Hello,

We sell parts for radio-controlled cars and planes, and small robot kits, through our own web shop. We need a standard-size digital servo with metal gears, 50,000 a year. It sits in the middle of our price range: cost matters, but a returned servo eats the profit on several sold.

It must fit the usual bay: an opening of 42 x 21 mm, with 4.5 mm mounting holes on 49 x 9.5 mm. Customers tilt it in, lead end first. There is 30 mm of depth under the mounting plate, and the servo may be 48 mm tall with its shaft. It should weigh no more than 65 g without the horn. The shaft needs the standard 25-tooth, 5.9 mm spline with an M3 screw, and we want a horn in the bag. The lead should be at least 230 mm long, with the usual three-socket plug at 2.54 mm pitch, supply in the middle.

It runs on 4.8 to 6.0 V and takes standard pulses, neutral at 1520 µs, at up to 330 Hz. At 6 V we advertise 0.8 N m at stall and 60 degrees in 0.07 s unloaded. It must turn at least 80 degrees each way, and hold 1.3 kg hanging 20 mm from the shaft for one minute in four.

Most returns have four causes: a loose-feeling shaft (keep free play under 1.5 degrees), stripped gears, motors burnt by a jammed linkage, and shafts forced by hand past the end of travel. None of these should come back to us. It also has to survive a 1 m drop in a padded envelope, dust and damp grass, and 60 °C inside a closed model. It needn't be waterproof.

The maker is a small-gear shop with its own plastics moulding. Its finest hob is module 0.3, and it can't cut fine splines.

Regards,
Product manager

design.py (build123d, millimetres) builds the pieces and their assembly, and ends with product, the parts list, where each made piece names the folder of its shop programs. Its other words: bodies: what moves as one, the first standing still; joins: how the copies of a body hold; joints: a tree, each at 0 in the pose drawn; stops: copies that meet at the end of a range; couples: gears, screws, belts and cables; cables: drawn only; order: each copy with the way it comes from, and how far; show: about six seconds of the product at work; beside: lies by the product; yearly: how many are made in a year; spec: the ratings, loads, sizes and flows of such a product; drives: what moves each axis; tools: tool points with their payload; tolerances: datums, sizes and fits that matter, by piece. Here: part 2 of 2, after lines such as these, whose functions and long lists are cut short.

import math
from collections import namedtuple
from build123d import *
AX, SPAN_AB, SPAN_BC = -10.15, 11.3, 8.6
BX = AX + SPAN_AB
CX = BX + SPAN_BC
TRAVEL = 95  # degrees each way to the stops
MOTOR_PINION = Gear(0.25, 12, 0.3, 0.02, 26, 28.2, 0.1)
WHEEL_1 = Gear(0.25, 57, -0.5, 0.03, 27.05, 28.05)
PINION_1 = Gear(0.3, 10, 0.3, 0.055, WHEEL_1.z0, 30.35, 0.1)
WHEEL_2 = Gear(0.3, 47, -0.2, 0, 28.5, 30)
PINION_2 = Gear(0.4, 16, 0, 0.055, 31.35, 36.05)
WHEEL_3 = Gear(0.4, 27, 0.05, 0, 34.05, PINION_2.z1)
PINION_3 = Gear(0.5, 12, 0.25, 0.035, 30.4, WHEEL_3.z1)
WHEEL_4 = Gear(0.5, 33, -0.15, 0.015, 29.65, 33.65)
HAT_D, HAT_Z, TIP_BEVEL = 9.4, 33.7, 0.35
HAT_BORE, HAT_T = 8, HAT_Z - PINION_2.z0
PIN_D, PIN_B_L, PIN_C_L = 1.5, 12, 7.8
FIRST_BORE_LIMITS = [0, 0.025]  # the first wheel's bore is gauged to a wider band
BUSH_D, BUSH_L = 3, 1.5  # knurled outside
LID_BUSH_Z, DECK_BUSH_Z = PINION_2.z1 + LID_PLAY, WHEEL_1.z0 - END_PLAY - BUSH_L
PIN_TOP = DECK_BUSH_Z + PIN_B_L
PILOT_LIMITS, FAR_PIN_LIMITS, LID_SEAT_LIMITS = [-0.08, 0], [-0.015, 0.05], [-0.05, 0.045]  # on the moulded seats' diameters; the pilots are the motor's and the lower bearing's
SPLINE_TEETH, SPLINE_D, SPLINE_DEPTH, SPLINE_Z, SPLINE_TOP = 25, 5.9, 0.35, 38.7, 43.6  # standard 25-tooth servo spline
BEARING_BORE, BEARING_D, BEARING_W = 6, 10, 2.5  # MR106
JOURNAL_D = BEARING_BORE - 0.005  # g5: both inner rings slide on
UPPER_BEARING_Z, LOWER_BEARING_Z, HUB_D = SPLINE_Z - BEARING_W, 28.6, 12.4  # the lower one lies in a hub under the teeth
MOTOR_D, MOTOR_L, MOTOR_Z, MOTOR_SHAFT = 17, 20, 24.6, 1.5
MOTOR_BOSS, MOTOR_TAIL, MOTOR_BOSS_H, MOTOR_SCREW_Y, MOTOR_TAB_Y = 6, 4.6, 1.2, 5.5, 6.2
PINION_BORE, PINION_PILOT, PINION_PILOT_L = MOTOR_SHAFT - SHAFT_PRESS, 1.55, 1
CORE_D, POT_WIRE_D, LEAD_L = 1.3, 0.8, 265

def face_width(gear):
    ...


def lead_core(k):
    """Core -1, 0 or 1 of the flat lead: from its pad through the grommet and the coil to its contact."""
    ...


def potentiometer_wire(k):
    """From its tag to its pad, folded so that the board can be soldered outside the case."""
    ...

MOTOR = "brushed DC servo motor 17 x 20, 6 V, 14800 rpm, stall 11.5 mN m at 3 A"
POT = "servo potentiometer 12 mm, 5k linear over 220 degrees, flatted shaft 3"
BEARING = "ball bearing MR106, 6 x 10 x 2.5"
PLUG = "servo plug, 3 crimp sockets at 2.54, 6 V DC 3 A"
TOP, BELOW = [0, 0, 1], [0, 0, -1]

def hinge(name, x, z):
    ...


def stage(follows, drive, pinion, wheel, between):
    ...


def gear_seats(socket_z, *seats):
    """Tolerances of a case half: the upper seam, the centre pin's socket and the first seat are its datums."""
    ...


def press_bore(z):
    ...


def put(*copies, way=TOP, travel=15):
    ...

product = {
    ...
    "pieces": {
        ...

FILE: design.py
        "Bearing outer ring": {"bought": BEARING, "material": "bearing steel", "finish": "ground steel", "grams": 0.4},
        "Motor": {"bought": MOTOR, "material": "steel", "finish": "zinc steel", "grams": 19,
                  "threads": [{"male": False, "d": 1.6, "pitch": 0.35, "from": [0, side * MOTOR_SCREW_Y, 0], "to": [0, side * MOTOR_SCREW_Y, -2.5]} for side in (-1, 1)]},
        "Motor shaft": {"bought": MOTOR, "material": "steel", "finish": "steel", "grams": 0.33},
        "Potentiometer": {"bought": POT, "material": "zinc steel", "finish": "zinc steel", "grams": 1.4},
        "Potentiometer shaft": {"bought": POT, "material": "brass", "finish": "brass", "grams": 0.6},
        "Plug housing": {"bought": PLUG, "material": "PA6", "finish": "black plastic", "grams": 0.2},
        "Plug contact": {"bought": PLUG, "material": "phosphor bronze", "finish": "gold", "grams": 0.07},
    },
    "bodies": {
        "case": ["Middle case-1"],
        "output": ["Output gear-1", "Stop pin-1", "Bearing outer ring-1", "Bearing inner ring-2", "Potentiometer key-1", "Potentiometer shaft-1"],
        "third gear": ["Third wheel-1", "Third pinion-1"],
        "second gear": ["Second wheel-1", "Second pinion-1"],
        "first gear": ["First wheel-1"],
        "rotor": ["Motor shaft-1", "Motor pinion-1"],
    },
    "joins": [
        ["Motor pinion-1", "Motor shaft-1", "press"],
        ["Second wheel-1", "Second pinion-1", "press"],
        ["Third wheel-1", "Third pinion-1", "press"],
        ["Stop pin-1", "Output gear-1", "press"],
        ["Bearing outer ring-1", "Output gear-1", "press"],
        ["Potentiometer key-1", "Output gear-1", "press"],
        ["Potentiometer-1", "Middle case-1", "press"],  # on the pocket's ribs and at the lug
        ["Bearing outer ring-2", "Top case-1", "press"],  # a light press; the lid's shoulder and the gear's collar shut it in
        ["Pin bush-1", "Middle case-1", "press"],
        ["Pin bush-2", "Top case-1", "press"],
        ["Pin bush-3", "Top case-1", "press"],
        ["Control board-1", "Motor-1", "solder"],
        ["Label-1", "Top case-1", "glue"],  # self-adhesive
    ],
    "tolerances": {
        "Middle case": gear_seats(DECK_BUSH_Z + BUSH_L / 2,
                                  {"at": [AX, JOURNAL_D / 2, LOWER_BEARING_Z + BEARING_W / 2], "size": PILOT_LIMITS},
                                  {"at": [CX, 0, PIN_TOP - PIN_C_L + BUSH_L / 2], "size": FAR_PIN_LIMITS},
                                  {"at": [CX, 0, MOTOR_Z + MOTOR_BOSS_H / 2], "size": PILOT_LIMITS}),
        "Top case": gear_seats(LID_BUSH_Z + BUSH_L / 2,
                               {"at": [AX, 0, UPPER_BEARING_Z + BEARING_W / 2], "size": LID_SEAT_LIMITS},
                               {"at": [CX, 0, LID_BUSH_Z + BUSH_L / 2]}),
        "First wheel": {"features": [{"at": [0, 0, face_width(PINION_1) / 2], "size": FIRST_BORE_LIMITS}]},
        "Motor pinion": press_bore(PINION_PILOT_L / 2),
        "Second wheel": press_bore(HAT_Z - WHEEL_2.z0 - HAT_T / 2),
        "Third wheel": press_bore(face_width(WHEEL_3) / 2),
    },
    "joints": [
        {**hinge("output", AX, UPPER_BEARING_Z), "range": [-TRAVEL, TRAVEL]},  # from stop to stop
        hinge("third gear", BX, PINION_3.z0),
        hinge("second gear", CX, PINION_2.z0),
        hinge("first gear", BX, PINION_1.z0),
        hinge("rotor", CX, MOTOR_Z),
    ],
    "stops": [{"joint": "output", "at": end, "between": ["Stop pin-1", "Top case-1"]} for end in (-TRAVEL, TRAVEL)],
    # Teeth and pins are greased. 57/12 x 47/10 x 27/16 x 33/12 = 103.6 turns of the motor to one of the output
    "couples": [
        stage("third gear", "output", PINION_3, WHEEL_4, ["Third pinion-1", "Output gear-1"]),
        stage("second gear", "third gear", PINION_2, WHEEL_3, ["Second pinion-1", "Third wheel-1"]),
        stage("first gear", "second gear", PINION_1, WHEEL_2, ["First wheel-1", "Second wheel-1"]),
        stage("rotor", "first gear", MOTOR_PINION, WHEEL_1, ["Motor pinion-1", "First wheel-1"]),
    ],
    # At 6 V, lead and bridge pass 2.8 A: 10.6 mN m x 103.6 x 0.73 = 0.8 N m at stall; 14800 rpm / 103.6 = 60 degrees in 0.07 s.
    # The rating is for intermittent duty, one minute in four. The firmware halts at 90 degrees, short of the stops, works the winding's heat out
    # from pulse width and speed, and folds the drive back when that is too much or after 2 s of stall
    "drives": [{"joint": "output", "by": ["Motor-1", "Motor shaft-1"], "rated": 0.27, "peak": 0.8, "speed": 857, "brake": False}],
    # The load hangs on a horn, 1.3 kg at 20 from the axis; it is stated at the spline's end
    "tools": [{"on": "Output gear-1", "at": [AX, 0, SPLINE_TOP], "payload_kg": 1.3}],
    # Rail V+: 4.8 to 6 V, 3 A at stall, from the receiver by the red core to J1.2, back by the black core from J1.1.
    # Rail +3V3: regulator U2 on the board, 20 mA, for the controller U1 and the potentiometer.
    # Command: pulses of 1520 us at neutral, up to 330 Hz, by the white core to J1.3 and U1's timer.
    # Motor: H-bridge Q1, Q2, Q5, Q6 with drivers Q3, Q4; its two tabs are soldered into the board at M1.
    # Potentiometer: three wires to J2 (+3V3, wiper to U1's converter, ground). No brake and no stop button.
    "cables": [
        *[{"d": CORE_D, "finish": colour, "through": lead_core(k)} for k, colour in ((-1, "black plastic"), (0, "#c4122b plastic"), (1, "white plastic"))],
        *[{"d": POT_WIRE_D, "finish": colour, "through": potentiometer_wire(k)} for k, colour in ((-1, "brown plastic"), (0, "blue plastic"), (1, "red plastic"))],
    ],
    "order": [
        {"put": ["Middle case-1"]},
        put("Pin bush-1"),
        put("Potentiometer-1", "Potentiometer shaft-1", way=BELOW, travel=35),
        put("Potentiometer screw-1", way=BELOW, travel=25),
        {"group": "motor", "steps": [{"put": ["Motor-1", "Motor shaft-1"]}, put("Motor pinion-1")]},
        put("@motor", way=BELOW, travel=30),
        put("Motor screw-1", "Motor screw-2"),
        put("Control board-1", way=BELOW),
        put("Grommet-1", way=BELOW),  # it is threaded on the lead before soldering and goes in with the board
        {"put": ["First wheel-1"], "path": [[0, 0, 1], [0, -20, 0]]},
        put("Centre pin-1", "Far pin-1"),
        {"group": "second gear", "steps": [{"put": ["Second wheel-1"]}, put("Second pinion-1")]},
        put("@second gear"),
        {"group": "output", "steps": [
            {"put": ["Output gear-1"]},
            put("Stop pin-1"),
            put("Potentiometer key-1", way=BELOW),
            put("Bearing inner ring-1", "Bearing outer ring-1", way=BELOW)]},
        put("@output"),
        {"group": "third gear", "steps": [{"put": ["Third pinion-1"]}, put("Third wheel-1")]},
        put("@third gear"),
        {"group": "lid", "steps": [
            {"put": ["Top case-1"]},
            put("Pin bush-2", "Pin bush-3", way=BELOW),
            put("Bearing inner ring-2", "Bearing outer ring-2", way=BELOW)]},
        put("@lid", travel=20),
        put("Bottom cover-1", way=BELOW),
        put("Case screw-1", "Case screw-2", "Case screw-3", "Case screw-4", way=BELOW, travel=36),
        put("Label-1"),
        put("Plug housing-1", "Plug contact-1", "Plug contact-2", "Plug contact-3"),  # the lead comes with its plug crimped on
        put("Horn-1"),
        put("Horn screw-1"),
    ],
    "beside": ["Horn-1", "Horn screw-1"],  # packed loose with the servo
    "show": [{"move": {"output": 90}, "seconds": 1.2}, {"move": {"output": -90}, "seconds": 2}, {"move": {"output": 45}, "seconds": 1.2},
             {"move": {"output": -30}, "seconds": 0.8}, {"move": {"output": 0}, "seconds": 0.8}],
    "spec": {
        "grams": 55.5,
        "volts": 6,
        "mates": [["Output gear-1", "M3"]],
        "loads": [{"joint": "output", "newton_metres": 0.8}],
    },
}
